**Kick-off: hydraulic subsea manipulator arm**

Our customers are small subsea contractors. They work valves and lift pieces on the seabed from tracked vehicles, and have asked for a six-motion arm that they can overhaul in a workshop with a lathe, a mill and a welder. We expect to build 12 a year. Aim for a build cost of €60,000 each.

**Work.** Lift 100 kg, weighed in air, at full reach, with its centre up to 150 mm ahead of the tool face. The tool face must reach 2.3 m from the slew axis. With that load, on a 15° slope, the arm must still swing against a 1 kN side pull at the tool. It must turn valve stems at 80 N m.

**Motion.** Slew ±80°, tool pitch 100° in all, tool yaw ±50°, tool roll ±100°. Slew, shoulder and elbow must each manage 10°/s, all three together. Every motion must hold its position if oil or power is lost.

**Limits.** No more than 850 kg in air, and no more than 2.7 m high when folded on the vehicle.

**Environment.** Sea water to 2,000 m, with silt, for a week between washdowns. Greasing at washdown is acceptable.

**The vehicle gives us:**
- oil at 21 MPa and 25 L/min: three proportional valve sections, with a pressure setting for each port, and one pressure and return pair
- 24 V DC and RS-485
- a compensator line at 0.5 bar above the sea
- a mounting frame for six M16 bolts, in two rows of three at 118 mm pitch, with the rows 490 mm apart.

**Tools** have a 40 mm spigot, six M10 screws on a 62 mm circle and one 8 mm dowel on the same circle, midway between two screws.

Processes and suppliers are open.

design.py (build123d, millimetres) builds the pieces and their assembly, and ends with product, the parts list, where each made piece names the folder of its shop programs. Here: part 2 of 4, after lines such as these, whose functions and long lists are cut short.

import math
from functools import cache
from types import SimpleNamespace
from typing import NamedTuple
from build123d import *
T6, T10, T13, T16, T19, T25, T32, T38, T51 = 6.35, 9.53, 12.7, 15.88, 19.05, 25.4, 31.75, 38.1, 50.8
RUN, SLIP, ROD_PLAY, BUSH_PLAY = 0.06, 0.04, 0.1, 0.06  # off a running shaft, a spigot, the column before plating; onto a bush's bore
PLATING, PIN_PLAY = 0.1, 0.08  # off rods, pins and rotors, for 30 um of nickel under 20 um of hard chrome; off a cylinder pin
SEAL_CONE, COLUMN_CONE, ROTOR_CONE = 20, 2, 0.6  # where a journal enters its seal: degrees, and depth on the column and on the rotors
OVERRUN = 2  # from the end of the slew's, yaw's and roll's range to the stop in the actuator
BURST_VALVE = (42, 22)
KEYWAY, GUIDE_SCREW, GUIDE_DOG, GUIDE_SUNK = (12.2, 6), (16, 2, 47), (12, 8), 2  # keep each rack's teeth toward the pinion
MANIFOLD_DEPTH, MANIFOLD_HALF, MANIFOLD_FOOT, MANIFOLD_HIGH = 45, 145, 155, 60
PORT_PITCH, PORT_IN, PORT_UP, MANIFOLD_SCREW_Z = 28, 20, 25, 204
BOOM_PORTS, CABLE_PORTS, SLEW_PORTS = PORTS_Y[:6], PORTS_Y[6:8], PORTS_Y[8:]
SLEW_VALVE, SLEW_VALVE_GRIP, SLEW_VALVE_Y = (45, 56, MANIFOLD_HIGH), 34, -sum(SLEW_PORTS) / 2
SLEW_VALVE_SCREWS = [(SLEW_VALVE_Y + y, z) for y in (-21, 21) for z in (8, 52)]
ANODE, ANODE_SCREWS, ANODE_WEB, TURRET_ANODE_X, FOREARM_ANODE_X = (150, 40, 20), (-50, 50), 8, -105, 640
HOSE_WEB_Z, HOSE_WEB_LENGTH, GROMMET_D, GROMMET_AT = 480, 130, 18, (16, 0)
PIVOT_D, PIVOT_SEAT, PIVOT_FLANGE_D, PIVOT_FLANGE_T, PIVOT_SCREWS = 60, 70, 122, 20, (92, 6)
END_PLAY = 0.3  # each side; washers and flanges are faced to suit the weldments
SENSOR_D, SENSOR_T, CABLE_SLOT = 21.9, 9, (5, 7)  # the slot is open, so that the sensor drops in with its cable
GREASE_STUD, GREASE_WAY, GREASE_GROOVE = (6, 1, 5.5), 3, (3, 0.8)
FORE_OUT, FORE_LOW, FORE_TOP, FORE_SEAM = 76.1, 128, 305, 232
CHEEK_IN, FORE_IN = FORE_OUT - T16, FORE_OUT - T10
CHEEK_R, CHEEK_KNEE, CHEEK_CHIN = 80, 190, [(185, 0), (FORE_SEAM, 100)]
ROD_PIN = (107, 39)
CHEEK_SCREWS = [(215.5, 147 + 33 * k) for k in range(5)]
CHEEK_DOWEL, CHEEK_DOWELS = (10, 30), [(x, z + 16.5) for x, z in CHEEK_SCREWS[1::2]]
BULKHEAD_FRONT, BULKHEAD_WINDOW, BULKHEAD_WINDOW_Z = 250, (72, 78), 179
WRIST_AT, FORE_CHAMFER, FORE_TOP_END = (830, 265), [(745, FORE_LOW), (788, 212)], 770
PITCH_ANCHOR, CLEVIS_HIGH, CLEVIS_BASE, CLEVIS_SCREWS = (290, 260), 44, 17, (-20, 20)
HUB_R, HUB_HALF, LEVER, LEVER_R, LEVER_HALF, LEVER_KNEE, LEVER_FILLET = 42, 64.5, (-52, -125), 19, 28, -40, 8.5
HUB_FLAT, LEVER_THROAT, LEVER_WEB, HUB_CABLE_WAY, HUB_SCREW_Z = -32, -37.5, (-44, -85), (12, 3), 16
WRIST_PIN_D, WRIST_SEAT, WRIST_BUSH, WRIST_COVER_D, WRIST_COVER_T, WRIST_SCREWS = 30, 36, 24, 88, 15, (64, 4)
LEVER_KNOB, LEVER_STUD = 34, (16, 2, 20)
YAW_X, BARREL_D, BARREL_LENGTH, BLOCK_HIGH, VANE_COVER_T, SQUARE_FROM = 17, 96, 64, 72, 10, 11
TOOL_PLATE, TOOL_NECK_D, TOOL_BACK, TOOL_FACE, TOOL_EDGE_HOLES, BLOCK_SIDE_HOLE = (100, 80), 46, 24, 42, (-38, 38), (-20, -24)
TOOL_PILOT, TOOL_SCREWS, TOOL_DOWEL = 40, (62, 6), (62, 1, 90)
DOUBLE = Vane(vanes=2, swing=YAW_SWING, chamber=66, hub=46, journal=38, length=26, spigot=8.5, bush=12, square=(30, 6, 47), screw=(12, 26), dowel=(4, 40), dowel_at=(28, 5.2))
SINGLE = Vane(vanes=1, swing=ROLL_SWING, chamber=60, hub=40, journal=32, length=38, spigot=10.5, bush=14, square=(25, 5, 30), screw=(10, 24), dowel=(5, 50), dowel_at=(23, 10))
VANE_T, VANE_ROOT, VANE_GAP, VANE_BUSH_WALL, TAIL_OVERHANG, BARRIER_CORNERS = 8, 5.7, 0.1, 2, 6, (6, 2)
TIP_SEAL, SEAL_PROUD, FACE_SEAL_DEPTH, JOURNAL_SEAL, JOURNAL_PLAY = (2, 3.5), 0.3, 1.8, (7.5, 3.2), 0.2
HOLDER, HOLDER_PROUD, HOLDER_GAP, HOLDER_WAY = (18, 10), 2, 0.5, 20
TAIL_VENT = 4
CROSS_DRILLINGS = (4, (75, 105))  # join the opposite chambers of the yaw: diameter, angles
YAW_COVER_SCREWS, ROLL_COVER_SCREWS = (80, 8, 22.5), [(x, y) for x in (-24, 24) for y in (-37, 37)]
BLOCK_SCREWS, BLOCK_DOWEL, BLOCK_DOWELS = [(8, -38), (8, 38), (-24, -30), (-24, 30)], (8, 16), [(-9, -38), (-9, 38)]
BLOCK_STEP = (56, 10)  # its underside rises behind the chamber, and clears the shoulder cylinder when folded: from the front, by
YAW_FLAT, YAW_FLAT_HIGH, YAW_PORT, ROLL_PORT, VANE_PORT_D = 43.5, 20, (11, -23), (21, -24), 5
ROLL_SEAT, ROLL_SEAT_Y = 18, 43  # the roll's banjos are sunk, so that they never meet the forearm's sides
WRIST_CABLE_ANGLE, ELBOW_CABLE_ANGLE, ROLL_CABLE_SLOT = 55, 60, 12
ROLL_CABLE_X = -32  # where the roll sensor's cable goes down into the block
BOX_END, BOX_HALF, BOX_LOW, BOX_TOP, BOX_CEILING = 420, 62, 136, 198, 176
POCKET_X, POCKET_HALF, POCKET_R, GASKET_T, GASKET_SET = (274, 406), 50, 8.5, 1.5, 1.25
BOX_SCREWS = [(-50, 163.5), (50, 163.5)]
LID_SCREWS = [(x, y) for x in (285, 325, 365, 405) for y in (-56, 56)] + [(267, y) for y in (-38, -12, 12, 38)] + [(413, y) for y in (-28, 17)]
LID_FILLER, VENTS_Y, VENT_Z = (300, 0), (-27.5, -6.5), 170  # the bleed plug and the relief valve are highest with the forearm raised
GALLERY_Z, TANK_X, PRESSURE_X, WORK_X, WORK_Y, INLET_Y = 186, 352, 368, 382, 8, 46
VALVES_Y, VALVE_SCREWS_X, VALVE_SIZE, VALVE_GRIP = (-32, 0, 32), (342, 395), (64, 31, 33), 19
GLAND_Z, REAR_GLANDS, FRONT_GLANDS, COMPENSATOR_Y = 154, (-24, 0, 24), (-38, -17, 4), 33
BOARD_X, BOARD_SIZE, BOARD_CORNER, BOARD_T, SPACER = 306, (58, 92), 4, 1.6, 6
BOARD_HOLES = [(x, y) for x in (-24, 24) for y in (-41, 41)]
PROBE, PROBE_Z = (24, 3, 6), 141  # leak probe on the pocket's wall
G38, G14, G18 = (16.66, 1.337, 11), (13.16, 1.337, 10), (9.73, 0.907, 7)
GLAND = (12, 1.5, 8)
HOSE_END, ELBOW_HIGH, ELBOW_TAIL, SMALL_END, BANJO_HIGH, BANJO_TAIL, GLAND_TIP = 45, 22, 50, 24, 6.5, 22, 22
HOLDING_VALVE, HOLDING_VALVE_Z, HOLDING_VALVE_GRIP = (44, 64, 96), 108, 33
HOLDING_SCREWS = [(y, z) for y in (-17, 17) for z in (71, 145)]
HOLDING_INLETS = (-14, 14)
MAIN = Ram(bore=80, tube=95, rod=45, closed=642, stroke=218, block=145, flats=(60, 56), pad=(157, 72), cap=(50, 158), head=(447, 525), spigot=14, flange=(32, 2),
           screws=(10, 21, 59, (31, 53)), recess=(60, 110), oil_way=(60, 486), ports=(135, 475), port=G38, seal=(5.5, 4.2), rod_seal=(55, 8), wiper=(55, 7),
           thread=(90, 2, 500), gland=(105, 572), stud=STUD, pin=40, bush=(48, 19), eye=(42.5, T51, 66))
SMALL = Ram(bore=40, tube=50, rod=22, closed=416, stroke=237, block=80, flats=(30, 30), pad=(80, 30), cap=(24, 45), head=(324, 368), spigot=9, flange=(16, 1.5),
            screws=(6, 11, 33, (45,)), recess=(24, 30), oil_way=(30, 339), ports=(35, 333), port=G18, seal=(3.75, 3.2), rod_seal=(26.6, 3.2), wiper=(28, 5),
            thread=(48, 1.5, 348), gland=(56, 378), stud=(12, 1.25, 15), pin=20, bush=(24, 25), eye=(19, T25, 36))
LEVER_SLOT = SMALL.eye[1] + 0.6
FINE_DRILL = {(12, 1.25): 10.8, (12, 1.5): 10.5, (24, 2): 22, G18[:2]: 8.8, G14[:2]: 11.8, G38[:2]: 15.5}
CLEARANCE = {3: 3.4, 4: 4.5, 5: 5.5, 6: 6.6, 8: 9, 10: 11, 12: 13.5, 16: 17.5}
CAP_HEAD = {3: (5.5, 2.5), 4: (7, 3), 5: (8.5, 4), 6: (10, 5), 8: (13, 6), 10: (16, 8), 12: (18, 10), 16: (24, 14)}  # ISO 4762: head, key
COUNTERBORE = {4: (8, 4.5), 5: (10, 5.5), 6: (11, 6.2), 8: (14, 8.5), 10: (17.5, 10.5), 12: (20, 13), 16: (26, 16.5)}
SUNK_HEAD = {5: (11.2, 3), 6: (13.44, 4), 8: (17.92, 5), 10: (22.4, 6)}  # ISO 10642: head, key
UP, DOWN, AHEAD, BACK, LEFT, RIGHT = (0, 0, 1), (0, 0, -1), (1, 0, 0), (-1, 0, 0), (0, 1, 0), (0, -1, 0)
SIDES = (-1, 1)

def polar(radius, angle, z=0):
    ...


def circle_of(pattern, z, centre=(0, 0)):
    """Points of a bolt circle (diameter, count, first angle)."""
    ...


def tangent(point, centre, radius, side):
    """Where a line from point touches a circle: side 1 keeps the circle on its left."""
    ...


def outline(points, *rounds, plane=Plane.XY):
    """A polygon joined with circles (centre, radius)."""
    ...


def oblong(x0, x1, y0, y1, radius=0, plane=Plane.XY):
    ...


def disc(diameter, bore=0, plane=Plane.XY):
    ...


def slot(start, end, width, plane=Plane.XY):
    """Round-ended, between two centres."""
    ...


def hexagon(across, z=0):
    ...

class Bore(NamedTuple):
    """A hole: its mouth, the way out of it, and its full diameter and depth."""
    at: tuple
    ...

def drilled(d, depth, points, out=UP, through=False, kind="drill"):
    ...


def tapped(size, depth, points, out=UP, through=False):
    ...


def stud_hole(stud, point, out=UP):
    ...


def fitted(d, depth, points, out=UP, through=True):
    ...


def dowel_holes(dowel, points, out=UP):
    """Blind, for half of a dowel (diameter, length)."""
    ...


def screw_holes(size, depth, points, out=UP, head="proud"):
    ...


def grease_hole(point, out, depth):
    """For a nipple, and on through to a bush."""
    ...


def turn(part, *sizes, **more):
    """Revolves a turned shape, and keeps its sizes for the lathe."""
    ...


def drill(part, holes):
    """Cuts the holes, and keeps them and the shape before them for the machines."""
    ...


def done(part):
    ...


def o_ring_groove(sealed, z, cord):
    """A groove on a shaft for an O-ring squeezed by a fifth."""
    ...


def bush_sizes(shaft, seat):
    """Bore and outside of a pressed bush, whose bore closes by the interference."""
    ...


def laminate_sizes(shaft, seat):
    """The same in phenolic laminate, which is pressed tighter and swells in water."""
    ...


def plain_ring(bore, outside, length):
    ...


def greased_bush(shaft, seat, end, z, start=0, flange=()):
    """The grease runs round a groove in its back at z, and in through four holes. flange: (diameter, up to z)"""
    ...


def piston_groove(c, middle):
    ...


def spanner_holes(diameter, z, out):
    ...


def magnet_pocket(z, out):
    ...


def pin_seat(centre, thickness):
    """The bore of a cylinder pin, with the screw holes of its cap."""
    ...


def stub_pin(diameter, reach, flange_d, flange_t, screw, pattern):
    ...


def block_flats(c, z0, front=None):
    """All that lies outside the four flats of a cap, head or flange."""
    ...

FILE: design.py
def side_port(c, z, x, bore):
    """In the flat at x, and through to the bore."""
    side, x = math.copysign(1, x), abs(x)
    if x - bore / 2 > 2 * c.port[2] + 2:
        return tapped(c.port, c.port[2] + 2.5, [(side * x, 0, z)], (side, 0, 0)) + drilled(8, x - bore / 2 + 2, [(side * x, 0, z)], (side, 0, 0), through=True)
    return tapped(c.port, x - bore / 2 + 1.5, [(side * x, 0, z)], (side, 0, 0), through=True)


def flange_screws(c, z):
    _, _, radius, angles = c.screws
    return [polar(radius, half + s * a, z) for half in (0, 180) for s in SIDES for a in angles]


def spigot_rings(c):
    """z of the O-rings of cap and head."""
    return c.cap[1] + c.spigot / 2, c.head[0] - c.spigot / 2


@cache
def cylinder_cap(c):
    back = -c.flats[0]
    if c is MAIN:  # bleed plug in front, holding valve behind
        holes = (side_port(c, c.ports[0], -back, c.recess[0]) + drilled(8, 2 - back - c.recess[0] / 2, [(back, 0, c.ports[0])], BACK, through=True)
                 + tapped(8, 14, [(back, y, z) for y, z in HOLDING_SCREWS], BACK))
    else:
        holes = side_port(c, c.ports[0], back, c.recess[0])
    with BuildPart() as part:
        turn(part, c.cap[0], [(c.block, c.cap[1]), (c.bore - RUN, c.floor)], [(0, c.recess[1]), (c.recess[0], c.floor)], [o_ring_groove(c.bore, spigot_rings(c)[0], 2.5)], chamfer=1)
        extrude(block_flats(c, c.cap[0]), c.cap[1] - c.cap[0], mode=Mode.SUBTRACT)
        drill(part, holes + tapped(*c.screws[:2], flange_screws(c, c.cap[1])))
    return done(part)


@cache
def cylinder_barrel(c):
    (thick, pitch), z0, z1 = c.flange, c.cap[1], c.head[0]
    run = thick + 2 * pitch
    with BuildPart() as part:
        turn(part, z0, [(c.tube, z1)], [(c.bore, z1)], (), [(c.tube, pitch, z0, z0 + run), (c.tube, pitch, z1 - run, z1)], chamfer=1.5)
    return done(part)


@cache
def cylinder_flange(c):
    """Screwed onto each end of the barrel, which it draws against cap or head."""
    thick, pitch = c.flange
    with BuildPart() as part:
        turn(part, 0, [(c.block, thick)], [(c.tube, thick)], (), [(c.tube, pitch, 0, thick)], chamfer=1)
        extrude(block_flats(c, 0), thick, mode=Mode.SUBTRACT)
        drill(part, screw_holes(c.screws[0], thick, flange_screws(c, thick)))
    return done(part)


@cache
def cylinder_head(c):
    """It goes on after the piston, whose seal so passes no port."""
    d, pitch, z = c.thread
    relief = z + 2 * pitch
    with BuildPart() as part:
        turn(part, c.head[0] - c.spigot, [(c.bore - RUN, c.head[0]), (c.pad[0], c.head[1])], [c.oil_way, (c.bore, z - 1), (d, c.head[1])],
             [(d + 0.5, z - 1, relief), o_ring_groove(c.bore, spigot_rings(c)[1], 2.5)], [(d, pitch, relief, c.head[1])], chamfer=1)
        extrude(block_flats(c, c.head[0], c.pad[1]), c.head[1] - c.head[0], mode=Mode.SUBTRACT)
        drill(part, [h for x in [-c.flats[0]] + [c.pad[1]] * (c is MAIN) for h in side_port(c, c.ports[1], x, c.oil_way[0])]
              + tapped(*c.screws[:2], flange_screws(c, c.head[0]), DOWN))
    return done(part)


def gland_seals(c):
    """z of the O-ring, and (groove diameter, from, to) of rod seal and wiper."""
    end = c.gland[1]
    behind = end - c.wiper[1] - c.rod_seal[1]
    return (c.oil_way[1] + c.thread[2]) / 2, (c.rod_seal[0], behind - c.rod_seal[1], behind), (c.wiper[0], end - c.wiper[1], end)


@cache
def cylinder_gland(c):
    (d, pitch, z), (ring, seal, wiper) = c.thread, gland_seals(c)
    relief, collar = c.head[1] - 2.5 * pitch, (c.head[1] + c.gland[1]) / 2
    with BuildPart() as part:
        turn(part, c.oil_way[1] + 0.5, [(c.bore - RUN, z), (d, c.head[1]), c.gland], [(c.rod, wiper[1]), (wiper[0], wiper[2])],
             [o_ring_groove(c.bore, ring, 2.5), (d - 1.6 * pitch, relief, c.head[1]), seal], [(d, pitch, z, relief)])
        drill(part, [h for s in SIDES for h in drilled(c.bore / 10, 6, [(s * c.gland[0] / 2, 0, collar)], (s, 0, 0))])  # hook spanner
    return done(part)


@cache
def cylinder_piston(c):
    with BuildPart() as part:
        turn(part, 0, [(c.bore - 0.1, c.piston)], (), [piston_groove(c, c.piston / 2)], chamfer=1)
        drill(part, stud_hole(c.stud, (0, 0, c.piston)) + spanner_holes(c.bore, 0, DOWN))
    return done(part)


@cache
def cylinder_rod(c):
    """From the piston's back face, like the piston."""
    d, pitch, stud = c.stud
    z0, z1, relief = c.piston, c.closed - c.floor - c.eye[2], 2 * pitch
    with BuildPart() as part:
        turn(part, z0 - stud, [(d, z0), (c.rod - PLATING - RUN, z1), (d, z1 + stud)], (),
             [(d - 1.5 * pitch, z0 - relief, z0), (d - 1.5 * pitch, z1, z1 + relief)],
             [(d, pitch, z0 - stud, z0 - relief), (d, pitch, z1 + relief, z1 + stud)], chamfer=1)
    return done(part)


@cache
def cylinder_eye(c):
    """Pin along z, rod toward -x."""
    radius, width, neck = c.eye
    with BuildPart() as part:
        extrude(outline([(0, -width / 2), (0, width / 2), (-radius - 2, width / 2), (-radius - 2, -width / 2)], ((0, 0), radius)), width / 2, both=True)
        fillet([e for e in part.edges().filter_by(Axis.Z) if -radius < e.center().X < -1], 8.5 if c is MAIN else 6.5)
        extrude(disc(width - 2, plane=Plane.YZ.offset(-neck)), neck - radius)
        drill(part, fitted(c.bush[0], width, [(0, 0, width / 2)]) + stud_hole(c.stud, (-neck, 0, 0), BACK)
              + (grease_hole((0, -radius, 0), RIGHT, radius - c.bush[0] / 2) if c is MAIN else []))  # into the room between its bushes
    return done(part)


@cache
def anchor_lug(c, thickness):
    """Welded to the cap, which lies toward +y."""
    radius, bushes = c.eye[0], round(thickness / c.bush[1])
    grease = [h for k in range(bushes) for h in grease_hole((-radius, 0, thickness * (k + 0.5) / bushes), BACK, radius - c.bush[0] / 2)]
    with BuildPart() as part:
        extrude(outline([(-radius, 0), (radius, 0), (radius, c.cap[0]), (-radius, c.cap[0])], ((0, 0), radius)), thickness)
        drill(part, fitted(c.bush[0], thickness, [(0, 0, thickness)]) + grease * (c is MAIN))
    return done(part)


def make_cylinder_cap(): return cylinder_cap(MAIN)
def make_cylinder_barrel(): return cylinder_barrel(MAIN)
def make_cylinder_flange(): return cylinder_flange(MAIN)
def make_cylinder_head(): return cylinder_head(MAIN)
def make_cylinder_gland(): return cylinder_gland(MAIN)
def make_cylinder_piston(): return cylinder_piston(MAIN)
def make_cylinder_rod(): return cylinder_rod(MAIN)
def make_rod_eye(): return cylinder_eye(MAIN)
def make_anchor_fork(): return anchor_lug(MAIN, T19)
def make_anchor_tongue(): return anchor_lug(MAIN, T38)
def make_eye_bush(): return greased_bush(MAIN.pin, *MAIN.bush, MAIN.bush[1] / 2)
def make_pitch_cap(): return cylinder_cap(SMALL)
def make_pitch_barrel(): return cylinder_barrel(SMALL)
def make_pitch_flange(): return cylinder_flange(SMALL)
def make_pitch_head(): return cylinder_head(SMALL)
def make_pitch_gland(): return cylinder_gland(SMALL)
def make_pitch_piston(): return cylinder_piston(SMALL)
def make_pitch_rod(): return cylinder_rod(SMALL)
def make_pitch_eye(): return cylinder_eye(SMALL)
def make_pitch_tongue(): return anchor_lug(SMALL, T25)
def make_pitch_bush(): return plain_ring(*laminate_sizes(SMALL.pin, SMALL.bush[0]), SMALL.bush[1])


# ---------------------------------------------------------------- forearm


def cheek(hand):
    """The cranked root, outer face up; hand -1 is its mirror image.
    The dowel holes are reamed through cheek and bulkhead together, with mandrels through both cheeks' bores."""
    knee, centre = (CHEEK_KNEE, FORE_TOP), (0, 0)
    points = [tangent(CHEEK_CHIN[0], centre, CHEEK_R, -1), *CHEEK_CHIN, (FORE_SEAM, FORE_TOP), knee, tangent(knee, centre, CHEEK_R, 1)]
    with BuildPart() as part:
        extrude(outline(points, (centre, CHEEK_R)), T16)
        if hand < 0:
            mirror(about=Plane.XZ, mode=Mode.REPLACE)
        drill(part, fitted(PIVOT_SEAT, T16, [(0, 0, T16)]) + pin_seat((ROD_PIN[0], hand * ROD_PIN[1]), T16)
              + screw_holes(10, T16, [(x, hand * z, T16) for x, z in CHEEK_SCREWS], head="counterbored")
              + fitted(CHEEK_DOWEL[0], T16, [(x, hand * z, T16) for x, z in CHEEK_DOWELS]))
    return done(part)


@cache
def make_right_cheek():
    return cheek(1)


@cache
def make_left_cheek():
    return cheek(-1)


@cache
def make_bulkhead():
    """x across the forearm, y to its top, z back from its front face. The cheeks bear on its shoulders"""
    top, (wide, high) = FORE_TOP - T10, BULKHEAD_WINDOW
    with BuildPart() as part:
        extrude(oblong(-FORE_IN, FORE_IN, FORE_LOW, top), BULKHEAD_FRONT - FORE_SEAM)
        extrude(oblong(-CHEEK_IN, CHEEK_IN, FORE_LOW, top), T51)
        extrude(oblong(-wide / 2, wide / 2, BULKHEAD_WINDOW_Z - high / 2, BULKHEAD_WINDOW_Z + high / 2, 9), T51, mode=Mode.SUBTRACT)
        drill(part, screw_holes(10, T51, [(y, z, T51) for y, z in BOX_SCREWS + [(y, PITCH_ANCHOR[1]) for y in CLEVIS_SCREWS]])
              + [h for s in SIDES for h in tapped(10, 17, [(s * CHEEK_IN, z, BULKHEAD_FRONT - x) for x, z in CHEEK_SCREWS], (s, 0, 0))
                 + dowel_holes(CHEEK_DOWEL, [(s * CHEEK_IN, z, BULKHEAD_FRONT - x) for x, z in CHEEK_DOWELS], (s, 0, 0))])
    return done(part)


@cache
def make_forearm_side():
    radius = FORE_TOP - WRIST_AT[1]
    with BuildPart() as part:
        extrude(outline([(FORE_SEAM, FORE_TOP), (FORE_SEAM, FORE_LOW), *FORE_CHAMFER, tangent(FORE_CHAMFER[1], WRIST_AT, radius, 1), (WRIST_AT[0], FORE_TOP)],
                        (WRIST_AT, radius)), T10)
        drill(part, fitted(WRIST_PIN_D, T10, [(*WRIST_AT, T10)]) + tapped(8, T10, circle_of(WRIST_SCREWS, T10, WRIST_AT), through=True))
    return done(part)


@cache
def make_forearm_top():
    with BuildPart() as part:
        extrude(oblong(FORE_SEAM, FORE_TOP_END, -FORE_IN, FORE_IN), T10)
        drill(part, tapped(10, T10, [(FOREARM_ANODE_X + x, 0, 0) for x in ANODE_SCREWS], DOWN, through=True))
    return done(part)


@cache
def make_pitch_clevis():
    """z forward from the bulkhead, pin along y"""
    pin, half = PITCH_ANCHOR[0] - BULKHEAD_FRONT, CLEVIS_HIGH / 2
    with BuildPart() as part:
        extrude(outline([(-half, 0), (half, 0), (half, pin), (-half, pin)], ((0, pin), half), plane=Plane.XZ), LEVER_HALF, both=True)
        extrude(oblong(-CLEVIS_HIGH, CLEVIS_HIGH, -LEVER_SLOT / 2, LEVER_SLOT / 2, plane=Plane.XY.offset(CLEVIS_BASE)), 2 * pin, mode=Mode.SUBTRACT)
        drill(part, fitted(SMALL.pin, 2 * LEVER_HALF, [(0, LEVER_HALF, pin)], LEFT) + tapped(10, 17, [(0, y, 0) for y in CLEVIS_SCREWS], DOWN))
    return done(part)


@cache
def make_lever_pin():
    """Its shoulder takes the nut, so that the ears are not pinched."""
    end, (d, pitch, length) = LEVER_HALF + 0.2, LEVER_STUD
    with BuildPart() as part:
        turn(part, -LEVER_HALF - LEVER_KNOB, [(2 * LEVER_R, -LEVER_HALF), (SMALL.pin - SLIP, end), (d, end + length)], (),
             [(d - 1.5 * pitch, end, end + 2 * pitch)], [(d, pitch, end + 2 * pitch, end + length)])
        drill(part, spanner_holes(2 * LEVER_R, -LEVER_HALF - LEVER_KNOB, DOWN))
    return done(part)


@cache
def make_lever_nut():
    with BuildPart() as part:
        turn(part, 0, [(2 * LEVER_R, LEVER_KNOB)])
        drill(part, stud_hole(LEVER_STUD, (0, 0, 0), DOWN) + spanner_holes(2 * LEVER_R, LEVER_KNOB, UP))
    return done(part)


@cache
def make_valve_box():
    """Pressure and tank galleries cross the roof; each valve feeds two ports in the front face."""
    deep, core = G18[2] + 2, FINE_DRILL[G18[:2]]
    work = [(BOX_END, y + s * WORK_Y, GALLERY_Z) for y in VALVES_Y for s in SIDES]
    risers = [(x, y + dy, BOX_CEILING) for y in VALVES_Y for x, dy in ((TANK_X, 0), (PRESSURE_X, 0), (WORK_X, -WORK_Y), (WORK_X, WORK_Y))]
    holes = tapped(G18, deep, work, AHEAD) + drilled(6, BOX_END - WORK_X + 3, work, AHEAD) + drilled(4, GALLERY_Z - BOX_CEILING, risers, DOWN)
    for s in SIDES:
        ends = [(x, s * BOX_HALF, GALLERY_Z) for x in (TANK_X, PRESSURE_X)]
        holes += drilled(core, BOX_HALF + 1, ends, (0, s, 0)) + tapped(G18, deep, ends, (0, s, 0))
    holes += (tapped(G18, deep, [(TANK_X, -INLET_Y, BOX_TOP), (PRESSURE_X, INLET_Y, BOX_TOP)])
              + tapped(4, 7.5, [(x, y, BOX_CEILING) for y in VALVES_Y for x in VALVE_SCREWS_X], DOWN)
              + tapped(3, 7, [(BOARD_X + x, y, BOX_CEILING) for x, y in BOARD_HOLES], DOWN)
              + tapped(5, 10, [(x, y, BOX_LOW) for x, y in LID_SCREWS], DOWN)
              + tapped(10, 16.5, [(BULKHEAD_FRONT, y, z) for y, z in BOX_SCREWS], BACK)
              + tapped(GLAND, POCKET_X[0] - BULKHEAD_FRONT, [(BULKHEAD_FRONT, y, GLAND_Z) for y in REAR_GLANDS], BACK, through=True)
              + tapped(GLAND, BOX_END - POCKET_X[1], [(BOX_END, y, GLAND_Z) for y in FRONT_GLANDS], AHEAD, through=True)
              + tapped(G18, BOX_END - POCKET_X[1], [(BOX_END, y, VENT_Z) for y in VENTS_Y], AHEAD, through=True)
              + tapped(G38, BOX_END - POCKET_X[1], [(BOX_END, COMPENSATOR_Y, GLAND_Z)], AHEAD, through=True))
    with BuildPart() as part:
        extrude(oblong(BULKHEAD_FRONT, BOX_END, -BOX_HALF, BOX_HALF, plane=Plane.XY.offset(BOX_LOW)), BOX_TOP - BOX_LOW)
        extrude(oblong(*POCKET_X, -POCKET_HALF, POCKET_HALF, POCKET_R, Plane.XY.offset(BOX_LOW)), BOX_CEILING - BOX_LOW, mode=Mode.SUBTRACT)
        drill(part, holes)
    return done(part)


@cache
def make_box_lid():
    with BuildPart() as part:
        extrude(oblong(BULKHEAD_FRONT + 1, BOX_END + 2, -BOX_HALF - 2, BOX_HALF + 2, 3), T6)
        drill(part, screw_holes(5, T6, [(x, -y, T6) for x, y in LID_SCREWS], head="countersunk") + tapped(G18, T6, [(*LID_FILLER, T6)], through=True))
    return done(part)


@cache
def make_box_gasket():
    with BuildPart() as part:
        extrude(oblong(BULKHEAD_FRONT + 1, BOX_END, -BOX_HALF, BOX_HALF, 3), GASKET_T)
        extrude(oblong(*POCKET_X, -POCKET_HALF, POCKET_HALF, POCKET_R), GASKET_T, mode=Mode.SUBTRACT)
        with Locations([(x, -y, GASKET_T) for x, y in LID_SCREWS]):
            Hole(CLEARANCE[5] / 2)
    return done(part)


@cache
def make_wrist_board():
    """Reads five joint sensors, drives the three wrist valves and talks RS-485"""
    with BuildPart() as part:
        extrude(oblong(-BOARD_SIZE[0] / 2, BOARD_SIZE[0] / 2, -BOARD_SIZE[1] / 2, BOARD_SIZE[1] / 2, BOARD_CORNER), BOARD_T)
        with Locations([(x, y, BOARD_T) for x, y in BOARD_HOLES]):
            Hole(1.6)
    return done(part)


# ---------------------------------------------------------------- wrist

HUB_FLOOR = HUB_HALF - WRIST_BUSH - 1


def square_socket(v, x, z):
    across, corner, _ = v.square
    return oblong(x - across / 2, x + across / 2, -across / 2, across / 2, corner, Plane.XY.offset(z))


def socket_depth(v):
    return v.square[2] - SQUARE_FROM + 0.5


@cache
def make_wrist_hub():
    """The pitch barrel, with the forked lever behind and the yaw rotor's socket in front."""
    back, half, screw = LEVER[0] - LEVER_R, LEVER_SLOT / 2, DOUBLE.screw[0]
    knee, throat, chin = (back, LEVER_KNEE), (LEVER_THROAT, HUB_FLAT), (HUB_R, HUB_FLAT)
    with BuildPart() as part:
        with BuildSketch(Plane.XZ) as side:
            add(outline([tangent(knee, (0, 0), HUB_R, -1), knee, (back, LEVER[1]), tangent(throat, LEVER, LEVER_R, -1), throat, chin, (HUB_R, 0)], (LEVER, LEVER_R)))
            fillet(side.vertices().sort_by_distance((*throat, 0))[0], LEVER_FILLET)
            fillet(side.vertices().sort_by_distance((*chin, 0))[0], 3)
        extrude(amount=LEVER_HALF, both=True)
        with BuildSketch(Plane.XZ):
            Circle(HUB_R)
            add(oblong(-HUB_R, HUB_R, -2 * HUB_R, HUB_FLAT), mode=Mode.SUBTRACT)
        extrude(amount=HUB_HALF, both=True)
        extrude(oblong(-half, half, 2 * LEVER[1], LEVER_WEB[1], LEVER_FILLET, Plane.YZ), -2 * HUB_R, mode=Mode.SUBTRACT)
        extrude(oblong(-half, half, 2 * LEVER[1], HUB_R, plane=Plane.YZ.offset(LEVER_WEB[0])), -HUB_R, mode=Mode.SUBTRACT)  # for the rod, with the wrist raised
        extrude(square_socket(DOUBLE, YAW_X, HUB_FLAT), socket_depth(DOUBLE), mode=Mode.SUBTRACT)
        drill(part, [h for s in SIDES for h in fitted(WRIST_SEAT, HUB_HALF - HUB_FLOOR, [(0, s * HUB_HALF, 0)], (0, s, 0), through=False)]
              + drilled(SENSOR_D + 0.1, SENSOR_T, [(0, HUB_FLOOR, 0)], LEFT, kind="flat")
              + drilled(HUB_CABLE_WAY[0], HUB_R - SENSOR_D / 2 + 3, [(-HUB_R, HUB_FLOOR - HUB_CABLE_WAY[1], 0)], BACK, kind="flat")  # open to the bush's seat
              + fitted(SMALL.pin, 2 * LEVER_HALF, [(LEVER[0], LEVER_HALF, LEVER[1])], LEFT)
              + [Bore((YAW_X, 0, HUB_R), UP, CLEARANCE[screw], HUB_R, through=True, counterbore=(COUNTERBORE[screw][0], HUB_R - HUB_SCREW_Z))])
    return done(part)


WRIST_PIN_REACH = FORE_OUT - HUB_FLOOR - 1


@cache
def make_wrist_pin():
    return stub_pin(WRIST_PIN_D, WRIST_PIN_REACH, WRIST_COVER_D, WRIST_COVER_T, 8, WRIST_SCREWS)


@cache
def make_wrist_bush():
    flange, (bore, outside) = FORE_IN - HUB_HALF - END_PLAY, laminate_sizes(WRIST_PIN_D, WRIST_SEAT)
    with BuildPart() as part:
        turn(part, -WRIST_BUSH, [(outside, 0), (WRIST_SEAT + 12, flange)], [(bore, flange)])
    return done(part)


def barrier_angles(v):
    return [360 * k / v.vanes for k in range(v.vanes)]


def vane_angles(v):
    return [a + 180 / v.vanes for a in barrier_angles(v)]


def barrier_dowels(v, z, out):
    """The blind holes for the ends of the barriers' dowels."""
    (x, y), (d, length) = v.dowel_at, v.dowel
    return [Bore(tuple(Vector(x, s * y, z).rotate(Axis.Z, a)), out, d, (length - v.length) / 2 + 0.5, "fit") for a in barrier_angles(v) for s in SIDES]


def journal_grooves(v):
    """(diameter, from, to) of the rotary seals at the tail and in the cover, each outboard of its bush."""
    deep, wide = JOURNAL_SEAL
    return [(v.journal + deep, z, z + wide) for z in (v.floor - v.bush - 1 - wide, v.bush - v.spigot + 1)]


def tail_vent(v, angle, z):
    """Opens the room between the rotor's tail and its sensor: what the seal weeps gets out, and the sea presses on both ends of the rotor alike"""
    return drilled(TAIL_VENT, v.tail - z, [polar((v.journal - TAIL_VENT) / 2, angle, z)], DOWN, through=True)


def wrist_cable_slots():
    """In the yaw barrel's underside: the ways of the yaw's and the roll's sensor cable."""
    return [((0, 0), polar(BARREL_D / 2, WRIST_CABLE_ANGLE)[:2]), ((ROLL_CABLE_X, 0), polar(BARREL_D / 2, -WRIST_CABLE_ANGLE)[:2])]


@cache
def make_yaw_barrel():
    """The banjos seal on a flat. The edge of the chamber's floor is sharp, so that no oil passes under the vane and barrier seals."""
    v, ports = DOUBLE, [(YAW_FLAT, s * YAW_PORT[0], YAW_PORT[1]) for s in SIDES]
    with BuildPart() as part:
        turn(part, -BARREL_LENGTH, [(BARREL_D, 0)], [(SENSOR_D + 0.1, v.sensor), (HOLDER_WAY, v.tail - HOLDER_GAP), (v.journal + JOURNAL_PLAY, v.floor - v.bush),
                                                     (v.seat, v.floor - FACE_SEAL_DEPTH), (v.hub, v.floor), (v.chamber, 0)], journal_grooves(v)[:1], sharp=[(v.hub, v.floor)])
        extrude(oblong(YAW_FLAT, BARREL_D, -BARREL_D, BARREL_D, plane=Plane.XY.offset(YAW_PORT[1])), YAW_FLAT_HIGH / 2, both=True, mode=Mode.SUBTRACT)
        for start, end in wrist_cable_slots():
            extrude(slot(start, end, CABLE_SLOT[0], Plane.XY.offset(-BARREL_LENGTH)), CABLE_SLOT[1], mode=Mode.SUBTRACT)
        drill(part, tapped(G18, G18[2] + 1.5, ports, AHEAD) + drilled(VANE_PORT_D, YAW_FLAT - v.dowel_at[0], ports, AHEAD, through=True)
              + tapped(6, 13.7, circle_of(YAW_COVER_SCREWS, 0)) + barrier_dowels(v, v.floor, UP) + tail_vent(v, WRIST_CABLE_ANGLE, -BARREL_LENGTH)
              + tapped(8, 19, [(x, y, -BARREL_LENGTH) for x, y in BLOCK_SCREWS], DOWN) + dowel_holes(BLOCK_DOWEL, [(x, y, -BARREL_LENGTH) for x, y in BLOCK_DOWELS], DOWN))
    return done(part)


@cache
def make_roll_block():
    """z along the roll axis from the front face, x up to the yaw barrel; round behind, like the barrel.
    Its sensor goes in from behind, the cable rising through a slot, and both are potted."""
    v, r, half = SINGLE, BARREL_D / 2, BLOCK_HIGH / 2
    sides = [h for s in SIDES for h in tapped(G18, G18[2] + 2, [(ROLL_PORT[0], s * ROLL_SEAT_Y, ROLL_PORT[1])], (0, s, 0))
             + drilled(VANE_PORT_D, ROLL_SEAT_Y - 18, [(ROLL_PORT[0], s * ROLL_SEAT_Y, ROLL_PORT[1])], (0, s, 0), through=True)
             + tapped(8, 10, [(BLOCK_SIDE_HOLE[0], s * r, BLOCK_SIDE_HOLE[1])], (0, s, 0))]
    levels = (0, v.floor, v.floor - FACE_SEAL_DEPTH, v.floor - v.bush, v.tail - HOLDER_GAP)
    steps = [h for d, z0, z1 in zip((v.chamber, v.hub, v.seat, v.journal + JOURNAL_PLAY), levels, levels[1:])
             for h in (fitted(d, z0 - z1, [(0, 0, z0)], through=False) if d in (v.chamber, v.seat) else [Bore((0, 0, z0), UP, d, z0 - z1, "fit")])]
    (groove, z0, z1), (behind, rise), (head, sunk) = journal_grooves(v)[0], BLOCK_STEP, COUNTERBORE[8]
    bolts = [Bore((up - half, -y, x - r), BACK, CLEARANCE[8], BLOCK_HIGH - up, through=True, counterbore=(head, sunk + rise - up))
             for x, y in BLOCK_SCREWS for up in [rise * (r - x > behind)]]
    with BuildPart() as part:
        extrude(outline([(-r, 0), (r, 0), (r, -r), (-r, -r)], ((0, -r), r), plane=Plane.YZ), half, both=True)
        extrude(oblong(-half, rise - half, -r, r, plane=Plane.XY.offset(-behind)), -r, mode=Mode.SUBTRACT)
        for s in SIDES:
            extrude(slot(ROLL_PORT, (half, ROLL_PORT[1]), ROLL_SEAT, Plane.XZ.offset(s * ROLL_SEAT_Y)), s * r, mode=Mode.SUBTRACT)
        extrude(disc(groove, plane=Plane.XY.offset(z0)), z1 - z0, mode=Mode.SUBTRACT)
        extrude(slot((0, 0), (half, 0), ROLL_CABLE_SLOT, Plane.XY.offset(-BARREL_D)), BARREL_D + v.sensor - SENSOR_T + CABLE_SLOT[1], mode=Mode.SUBTRACT)
        drill(part, steps + sides + barrier_dowels(v, v.floor, UP) + drilled(SENSOR_D + 0.1, BARREL_D + v.sensor, [(0, 0, -BARREL_D)], DOWN, kind="flat")
              + drilled(HOLDER_WAY, HOLDER_PROUD, [(0, 0, v.sensor)], DOWN, through=True) + tapped(8, 12.5, [(x, y, 0) for x, y in ROLL_COVER_SCREWS])
              + bolts + dowel_holes(BLOCK_DOWEL, [(half, -y, x - r) for x, y in BLOCK_DOWELS], AHEAD) + tail_vent(v, 180, -BARREL_D))
    return done(part)


@cache
def vane_seal(v, wide, closed=False):
    """Toward +x, a little proud of its groove: a U over the tip and both ends of a vane, which reaches the hub's face seals, or a closed frame round a barrier."""
    deep, r0, r1 = TIP_SEAL[0], v.hub / 2, v.chamber / 2
    with BuildPart() as part:
        with BuildSketch(Plane.XZ):
            add(oblong(r0 - (SEAL_PROUD if closed else 1), r1 + SEAL_PROUD, v.floor - SEAL_PROUD, SEAL_PROUD - v.spigot))
            add(oblong((r0 + deep) * closed, r1 - deep, v.floor + deep, -v.spigot - deep), mode=Mode.SUBTRACT)
        extrude(amount=wide / 2, both=True)
    return part.part


@cache
def vane_rotor(v):
    """Its hub runs between the cover and the chamber's floor"""
    z0, z1, journal, hub = v.floor + VANE_GAP, -v.spigot - VANE_GAP, v.journal - PLATING, (v.hub - PLATING) / 2
    (across, corner, end), (way, angles) = v.square, CROSS_DRILLINGS
    with BuildPart() as part:
        turn(part, v.tail, [(journal, z0), (v.chamber - PLATING - 2 * VANE_GAP, z1), (journal, SQUARE_FROM), (journal - 2 * ROTOR_CONE, end)], chamfer=0.3,
             cones=[(journal, z, ROTOR_CONE) for z in (v.tail, SQUARE_FROM)])
        with BuildSketch(Plane.XY.offset(z0)) as chamber:
            add(disc(v.chamber + 2, 2 * hub))
            with PolarLocations(v.chamber / 2, v.vanes, vane_angles(v)[0]):
                Rectangle(v.chamber / 2, VANE_T, mode=Mode.SUBTRACT)
            fillet([p for p in chamber.vertices() if math.hypot(p.X, p.Y) < hub + 1 and abs(p.Y) > 1], VANE_ROOT)
        extrude(amount=z1 - z0, mode=Mode.SUBTRACT)
        with BuildSketch(Plane.XY.offset(SQUARE_FROM)):
            Circle(v.journal)
            RectangleRounded(across - PLATING - 0.02, across - PLATING - 0.02, corner, mode=Mode.SUBTRACT)
        extrude(amount=end - SQUARE_FROM, mode=Mode.SUBTRACT)
        add([Rot(0, 0, a) * vane_seal(v, TIP_SEAL[1]) for a in vane_angles(v)], mode=Mode.SUBTRACT)
        cross = [h for a, z in zip(angles, (z0 + v.length / 3, z1 - v.length / 3)) for s in (0, 180) for h in drilled(way, hub + 3, [polar(hub + 2, a + s, z)], polar(1, a + s))]
        drill(part, tapped(*v.screw, [(0, 0, end)]) + drilled(HOLDER[0], HOLDER[1] - HOLDER_PROUD, [(0, 0, v.tail)], DOWN, kind="flat") + cross * (v.vanes == 2))
    return done(part)


@cache
def vane_barrier(v):
    """Parts the chamber, and its flanks stop the vanes. Its corners clear the vane's root and keep the ports open"""
    half, length = 180 / v.vanes - v.swing - OVERRUN, v.length - VANE_GAP
    apex = Vector(VANE_T / 2 / math.sin(math.radians(half)), 0)
    with BuildPart() as part:
        with BuildSketch(Plane.XY.offset(v.floor)) as sector:
            add(disc(v.chamber - SLIP, v.hub + RUN))
            add(outline([tuple(apex + Vector(polar(r, a)))[:2] for r, a in ((0, 0), (2 * v.chamber, -half), (2 * v.chamber, half))]), mode=Mode.INTERSECT)
            for diameter, radius in zip((v.hub, v.chamber), BARRIER_CORNERS):
                fillet([p for p in sector.vertices() if abs(math.hypot(p.X, p.Y) - diameter / 2) < 0.1 and abs(p.Y) > 1], radius)
        extrude(amount=length)
        add(vane_seal(v, TIP_SEAL[1], closed=True), mode=Mode.SUBTRACT)
        drill(part, [h._replace(depth=length, through=True) for h in barrier_dowels(v, v.floor + length, UP)[:2]])
    return done(part)


def vane_cover_shape(v, diameter):
    """The spigot's land inboard of the O-ring is bedded in anaerobic sealant, so that no oil gets round it from chamber to chamber"""
    return (-v.spigot, [(v.chamber - SLIP, 0), (diameter, VANE_COVER_T)],
            [(v.hub, FACE_SEAL_DEPTH - v.spigot), (v.seat, v.bush - v.spigot), (v.journal + JOURNAL_PLAY, VANE_COVER_T)], [o_ring_groove(v.chamber, -v.spigot / 2, 1.5), journal_grooves(v)[1]])

def spigot_edges(v):
    """Both edges of the cover's face, which the vane and barrier seals lie across."""
    return [(v.chamber - SLIP, -v.spigot), (v.hub, -v.spigot)]


@cache
def make_yaw_cover():
    with BuildPart() as part:
        turn(part, *vane_cover_shape(DOUBLE, BARREL_D), chamfer=0.3, sharp=spigot_edges(DOUBLE))
        drill(part, screw_holes(6, VANE_COVER_T, circle_of(YAW_COVER_SCREWS, VANE_COVER_T), head="counterbored") + barrier_dowels(DOUBLE, -DOUBLE.spigot, DOWN))
    return done(part)


@cache
def make_roll_cover():
    with BuildPart() as part:
        turn(part, *vane_cover_shape(SINGLE, BARREL_D + 22), chamfer=0.3, sharp=spigot_edges(SINGLE))
        extrude(oblong(-BLOCK_HIGH / 2, BLOCK_HIGH / 2, -BARREL_D / 2, BARREL_D / 2, 8), BARREL_D, both=True, mode=Mode.INTERSECT)
        drill(part, screw_holes(8, VANE_COVER_T, [(x, y, VANE_COVER_T) for x, y in ROLL_COVER_SCREWS], head="countersunk") + barrier_dowels(SINGLE, -SINGLE.spigot, DOWN))
    return done(part)


def vane_bush(v):
    """One at the tail and one in the cover, both in the oil."""
    return plain_ring(*bush_sizes(v.journal, v.seat), v.bush)


def make_vane_rotor(): return vane_rotor(SINGLE)
def make_vane_barrier(): return vane_barrier(SINGLE)
def make_tail_bush(): return vane_bush(SINGLE)
def make_yaw_vane_rotor(): return vane_rotor(DOUBLE)
def make_yaw_vane_barrier(): return vane_barrier(DOUBLE)
def make_yaw_tail_bush(): return vane_bush(DOUBLE)


@cache
def make_magnet_holder():
    """Keeps the magnet clear of the rotor's steel, which would short its field"""
    with BuildPart() as part:
        turn(part, 0, [(HOLDER[0] - RUN, HOLDER[1])])
        drill(part, magnet_pocket(0, DOWN))
    return done(part)


@cache
def make_tool_plate():
    """Tools locate in the H7 pilot and on the dowel, and are held by six M10; the M8 in its edges take the clips of a tool's lines."""
    high, wide = TOOL_PLATE
    thick, pilot = TOOL_FACE - TOOL_BACK, 3
    with BuildPart() as part:
        extrude(oblong(-high / 2, high / 2, -wide / 2, wide / 2, 6, Plane.XY.offset(TOOL_BACK)), thick)
        extrude(disc(TOOL_NECK_D, plane=Plane.XY.offset(SQUARE_FROM)), TOOL_BACK - SQUARE_FROM)
        extrude(square_socket(SINGLE, 0, SQUARE_FROM), socket_depth(SINGLE), mode=Mode.SUBTRACT)
        drill(part, fitted(TOOL_PILOT, pilot, [(0, 0, TOOL_FACE)], through=False) + tapped(10, thick, circle_of(TOOL_SCREWS, TOOL_FACE), through=True)
              + fitted(8, thick, circle_of(TOOL_DOWEL, TOOL_FACE))
              + screw_holes(SINGLE.screw[0], TOOL_FACE - pilot - SINGLE.square[2], [(0, 0, TOOL_FACE - pilot)], head="countersunk")
              + [h for s in SIDES for h in tapped(8, 12, [(x, s * wide / 2, TOOL_BACK + thick / 2) for x in TOOL_EDGE_HOLES], (0, s, 0))])
    return done(part)


# ---------------------------------------------------------------- bought parts


@cache
def cap_screw(d, length):
    head, key = CAP_HEAD[d]
    with BuildPart() as part:
        revolve(outline([(0, -length), (d / 2 - 0.4, -length), (d / 2, 0.4 - length), (d / 2, 0), (head / 2, 0), (head / 2, 0.9 * d), (head / 2 - 0.1 * d, d), (0, d)], plane=Plane.XZ), Axis.Z)
        extrude(hexagon(key, d), -0.55 * d, mode=Mode.SUBTRACT)
    return part.part


@cache
def sunk_screw(d, length):
    head, key = SUNK_HEAD[d]
    with BuildPart() as part:
        revolve(outline([(0, -length), (d / 2 - 0.4, -length), (d / 2, 0.4 - length), (d / 2, (d - head) / 2), (head / 2, 0), (0, 0)], plane=Plane.XZ), Axis.Z)
        extrude(hexagon(key), -0.44 * d, mode=Mode.SUBTRACT)
    return part.part


@cache
def rod(diameter, length, bore=0):
    """Magnets, sensors and seals of plain section."""
    with BuildPart() as part:
        extrude(disc(diameter, bore), length)
    return part.part


@cache
def dowel(diameter, length):
    with BuildPart() as part:
        extrude(disc(diameter), length)
        chamfer(part.edges().filter_by(GeomType.CIRCLE), diameter / 10)
    return part.part


@cache
def guide_screw():
    with BuildPart() as part:
        extrude(disc(GUIDE_SCREW[0]), -GUIDE_SCREW[2])
        extrude(disc(GUIDE_DOG[0]), -GUIDE_SCREW[2] - GUIDE_DOG[1])
        extrude(hexagon(8), -10, mode=Mode.SUBTRACT)
    return part.part


@cache
def grease_nipple():
    with BuildPart() as part:
        extrude(hexagon(7), 3)
        revolve(outline([(0, -GREASE_STUD[2]), (3, -GREASE_STUD[2]), (3, 3), (2.3, 5), (3.25, 7.5), (2, 10), (0, 10)], plane=Plane.XZ), Axis.Z)
    return part.part


@cache
def o_ring(bore, cord):
    with BuildPart() as part:
        Torus((bore + cord) / 2, cord / 2)
    return part.part


@cache
def hose_end(port, across, length, plug_in=True):
    """A straight hose end. The plug-in kind has a round socket, which a hexagon key screws into the port."""
    with BuildPart() as part:
        extrude(disc(port[0]), -port[2])
        extrude(disc(across) if plug_in else hexagon(across), length * 0.3)
        extrude(disc(across - 1), length)
        extrude(disc(port[0] / 2), length, both=True, mode=Mode.SUBTRACT)
    return part.part


@cache
def elbow(tails=(1,), high=ELBOW_HIGH, long=ELBOW_TAIL):
    """A G3/8 elbow or tee; its tails lie along x and end in hose ferrules. The short ones plug into a round socket."""
    with BuildPart() as part:
        extrude(disc(G38[0]), -G38[2])
        extrude(hexagon(22) if long > ELBOW_TAIL else disc(22), high - 14)
        extrude(oblong(-9, 9, -9, 9, 3), high + 9)
        for way in tails:
            tail = Plane(origin=(0, 0, high), z_dir=(way, 0, 0))
            extrude(disc(12, plane=tail), long)
            extrude(disc(20, plane=tail.offset(long - 34)), 34)
            if long > ELBOW_TAIL:
                extrude(disc(22, plane=tail.offset(14)), 20)
            extrude(disc(8, plane=tail), long, mode=Mode.SUBTRACT)
        extrude(disc(9, plane=Plane.XY.offset(-G38[2])), G38[2] + high + 5, mode=Mode.SUBTRACT)
    return part.part


@cache
def banjo():
    tail = Plane(origin=(0, 0, BANJO_HIGH), z_dir=AHEAD)
    with BuildPart() as part:
        extrude(disc(G18[0]), -G18[2])
        extrude(disc(16), 2 * BANJO_HIGH + 1)
        extrude(disc(10, plane=tail), BANJO_TAIL)
        extrude(disc(4, plane=tail), BANJO_TAIL, mode=Mode.SUBTRACT)
        extrude(disc(5, plane=Plane.XY.offset(-G18[2])), G18[2] + BANJO_HIGH + 3, mode=Mode.SUBTRACT)
        extrude(hexagon(5, 2 * BANJO_HIGH + 1), -3, mode=Mode.SUBTRACT)
    return part.part


@cache
def port_plug(port):
    with BuildPart() as part:
        extrude(disc(port[0]), -port[2])
        extrude(disc(port[0] + 4), 3)
        extrude(hexagon(round(port[0] / 2), 3), -5, mode=Mode.SUBTRACT)
    return part.part


@cache
def relief_valve():
    with BuildPart() as part:
        extrude(disc(G18[0]), -G18[2])
        extrude(disc(13), 20)
        extrude(hexagon(5, 20), -5, mode=Mode.SUBTRACT)
    return part.part


@cache
def burst_valve():
    diameter, high = BURST_VALVE
    with BuildPart() as part:
        extrude(disc(diameter), high)
        extrude(oblong(-18, 18, -diameter, diameter), high, mode=Mode.INTERSECT)
        extrude(disc(G38[0]), -G38[2])
        drill(part, tapped(G38, G38[2] + 2, [(0, 0, high)]) + drilled(8, high + G38[2], [(0, 0, high)], through=True))
    return done(part)


@cache
def penetrator(cable):
    with BuildPart() as part:
        extrude(disc(GLAND[0]), -GLAND[2])
        extrude(hexagon(15), 6)
        extrude(disc(14), GLAND_TIP)
        extrude(disc(cable), GLAND_TIP, both=True, mode=Mode.SUBTRACT)
    return part.part


@cache
def connector():
    """A keyed wet-mate bulkhead connector."""
    with BuildPart() as part:
        extrude(disc(GLAND[0]), -GLAND[2])
        extrude(hexagon(19), 8)
        extrude(disc(16), 30)
        extrude(oblong(5, 9, -1.5, 1.5, plane=Plane.XY.offset(18)), 12, mode=Mode.SUBTRACT)
    return part.part


@cache
def grommet():
    with BuildPart() as part:
        revolve(outline([(4, -2), (GROMMET_D / 2 + 2, -2), (GROMMET_D / 2 + 2, 0), (GROMMET_D / 2, 0), (GROMMET_D / 2, T25), (GROMMET_D / 2 + 2, T25),
                         (GROMMET_D / 2 + 2, T25 + 2), (4, T25 + 2)], plane=Plane.XZ), Axis.Z)
    return part.part


@cache
def anode():
    with BuildPart() as part:
        extrude(oblong(-ANODE[0] / 2, ANODE[0] / 2, -ANODE[1] / 2, ANODE[1] / 2, 8), ANODE[2], taper=8)
        drill(part, [Bore((x, 0, ANODE[2]), UP, 11, ANODE[2], through=True, counterbore=(22, ANODE[2] - ANODE_WEB)) for x in ANODE_SCREWS])
    return done(part)


@cache
def holding_valve():
    """In the cylinder's coordinates: two inlets behind, a face port onto the cap, and a port toward the head."""
    (deep, wide, long), face = HOLDING_VALVE, -MAIN.flats[0]
    back, end = face - deep, HOLDING_VALVE_Z + long / 2
    with BuildPart() as part:
        extrude(oblong(back, face, -wide / 2, wide / 2, plane=Plane.XY.offset(end)), -long)
        with BuildSketch(Plane.XY.offset(end - long)), Locations([(face - deep / 2, y) for y in HOLDING_INLETS]):
            RegularPolygon(11, 6)
        extrude(amount=-16)
        drill(part, [Bore((back, y, z), BACK, 9, deep, through=True, counterbore=(14, deep - HOLDING_VALVE_GRIP)) for y, z in HOLDING_SCREWS]
              + tapped(G38, G38[2] + 2, [(back, y, HOLDING_VALVE_Z) for y in HOLDING_INLETS], BACK) + tapped(G38, G38[2] + 2, [(face - ELBOW_HIGH, 0, end)])
              + drilled(8, 10, [(face, 0, MAIN.ports[0])], AHEAD))
    return done(part)


@cache
def slew_valve():
    """In the manifold's coordinates: two inlets in front, two face ports behind, and its cartridges to one side."""
    deep, wide, high = SLEW_VALVE
    front, flank = MANIFOLD_DEPTH + deep, SLEW_VALVE_Y - wide / 2
    with BuildPart() as part:
        extrude(oblong(MANIFOLD_DEPTH, front, flank, flank + wide), high)
        with BuildSketch(Plane.XZ.offset(-flank)), Locations([(front - deep / 2, high / 2 + z) for z in HOLDING_INLETS]):
            RegularPolygon(11, 6)
        extrude(amount=16)
        drill(part, [Bore((front, y, z), AHEAD, CLEARANCE[6], deep, through=True, counterbore=(COUNTERBORE[6][0], deep - SLEW_VALVE_GRIP)) for y, z in SLEW_VALVE_SCREWS]
              + tapped(G14, G14[2] + 2, [(front, -y, PORT_UP) for y in SLEW_PORTS], AHEAD) + drilled(9, 10, [(MANIFOLD_DEPTH, -y, PORT_UP) for y in SLEW_PORTS], BACK))
    return done(part)


@cache
def wrist_valve():
    """Its port face is at z = 0."""
    (long, wide, high), middle = VALVE_SIZE, sum(VALVE_SCREWS_X) / 2
    with BuildPart() as part:
        extrude(oblong(middle - long / 2, middle + long / 2, -wide / 2, wide / 2, 3), -high)
        drill(part, [Bore((x, 0, -high), DOWN, 4.5, high, through=True, counterbore=(7.6, high - VALVE_GRIP)) for x in VALVE_SCREWS_X]
              + drilled(4, 5, [(TANK_X, 0, 0), (PRESSURE_X, 0, 0), (WORK_X, -WORK_Y, 0), (WORK_X, WORK_Y, 0)]))
    return done(part)


@cache
def compensator():
    with BuildPart() as part:
        extrude(disc(G38[0]), -G38[2])
        extrude(hexagon(27), 10)
        extrude(disc(42, plane=Plane.XY.offset(10)), 70)
    return part.part


@cache
def leak_probe():
    with BuildPart() as part:
        extrude(oblong(-PROBE[0] / 2, PROBE[0] / 2, -PROBE[1], 0), PROBE[2] / 2, both=True)
    return part.part


@cache
def spacer():
    with BuildPart() as part:
        extrude(hexagon(5.5), SPACER)
        extrude(disc(3), -5)
        extrude(disc(3, plane=Plane.XY.offset(SPACER)), -5.2, mode=Mode.SUBTRACT)
    return part.part


# ---------------------------------------------------------------- bill of materials

RED, YELLOW, BLACK, BRIGHT = "#a5452f paint", "#f0cf14 paint", "black paint", "stainless steel"
STEEL, ALLOY, STAINLESS, BRONZE, LIGHT = "structural steel S355", "alloy steel 42CrMo4", "stainless steel 316", "phosphor bronze", "aluminium 6061-T6"
LAMINATE = "phenolic laminate"
HARD_RUBBER = " NBR 90 Shore A"  # for the rings and vane seals that hold the full pressure

# The bronze bushes of the boom and its cylinders are greased; the laminate ones of the wrist run in the water, and insulate its stainless from the forearm
MADE = {
    (STEEL, RED): ["Leg", "Foot", "Gusset", "Drum floor", "Drum shell", "Drum lid", "Bearing housing", "Bottom cover", "Turret disc", "Turret skirt", "Ear",
                   "Ear foot", "Lug", "Boom plate", "Boom web", "Hose web", "Line bar", "Pivot boss", "Anchor boss", "Rod boss", "Right cheek", "Left cheek", "Bulkhead",
                   "Forearm side", "Forearm top"],
    (STEEL, YELLOW): ["Housing end", "Housing side", "Housing floor", "Housing roof", "Slew barrel", "Slew cap", "Cylinder cap", "Cylinder barrel",
                      "Cylinder flange", "Cylinder head", "Rod eye", "Anchor fork", "Anchor tongue"],
    (STEEL, BLACK): ["Pitch cap", "Pitch barrel", "Pitch flange", "Pitch head", "Pitch eye", "Pitch tongue", "Pitch clevis"],
    (ALLOY, "blackened steel"): ["Rack"],
    (ALLOY, "nickel"): ["Column"],
    (ALLOY, "chrome"): ["Cylinder rod", "Pitch rod", "Anchor pin", "Lug pin", "Rod pin", "Vane rotor", "Yaw vane rotor"],
    (STAINLESS, RED): ["Pivot pin", "Sensor cap", "Lug cap"],
    (STAINLESS, BRIGHT): ["Retainer", "End shim", "Thrust plate", "Pin cap", "Lever pin", "Lever nut", "Wrist pin", "Wrist hub", "Yaw barrel", "Yaw cover",
                          "Roll block", "Roll cover", "Magnet holder", "Tool plate"],
    (BRONZE, "bronze"): ["Slew piston", "Rack bush", "Column bush", "Thrust ring", "Foot bush", "Pivot bush", "Shoulder washer", "Elbow washer",
                         "Cylinder piston", "Eye bush", "Pitch gland", "Pitch piston", "Vane barrier", "Yaw vane barrier", "Tail bush", "Yaw tail bush"],
    (BRONZE, YELLOW): ["Cylinder gland"],
    (LAMINATE, "#6b4a2b plastic"): ["Pitch bush", "Wrist bush"],
    (LIGHT, "#55564a anodised aluminium"): ["Base manifold", "Valve box", "Box lid"],
    ("rubber NBR", "black rubber"): ["Box gasket"],
    ("FR4", "green plastic"): ["Wrist board"],
}
PIECES, SHAPES = {}, {}


def thread_list(shape):
    """The tapped holes and turned threads of a shape."""
    turned = shape.features.round
    return ([{"male": False, "d": h.d, "pitch": h.pitch, "from": h.at, "to": tuple(Vector(h.at) - Vector(h.out) * h.depth)} for h in shape.features.holes if h.kind == "tap"]
            + [{"male": turned.is_outside(d, z0), "d": d, "pitch": pitch, "from": (0, 0, z0), "to": (0, 0, z1)} for d, pitch, z0, z1 in (turned.threads if turned else ())])


def made(name, material, finish):
    folder = name.lower().replace(" ", "_")
    SHAPES[name] = globals()["make_" + folder]()
    PIECES[name] = {"folder": folder, "material": material, "finish": finish}
    if threads := thread_list(SHAPES[name]):
        PIECES[name]["threads"] = threads


def bought(name, shape, sold_as, finish=BRIGHT, stud=None, **more):
    SHAPES[name], PIECES[name] = shape, {"bought": sold_as, "finish": finish, **more}
    if stud:
        PIECES[name]["threads"] = [{"male": True, "d": stud[0], "pitch": stud[1], "from": (0, 0, 0), "to": (0, 0, -stud[2])}] + more.get("threads", [])


def seal(name, bore, outside, width, kind, lip=-1):
    """Drawn as it is sold: its lip, outside (1) or inside (-1), stands an eighth of its section into what it seals."""
    squeeze = (outside - bore) / 8
    bought(name, rod(outside + (squeeze if lip > 0 else 0.3), 0.9 * width, bore - squeeze * (lip < 0)), f"{kind} {bore:.0f} x {outside:g} x {width:g}", "black rubber", material="rubber NBR")


def of_vane(v, name):
    """The name of a vane actuator's piece: the roll's is plain."""
    return "Yaw " + name.lower() if v is DOUBLE else name
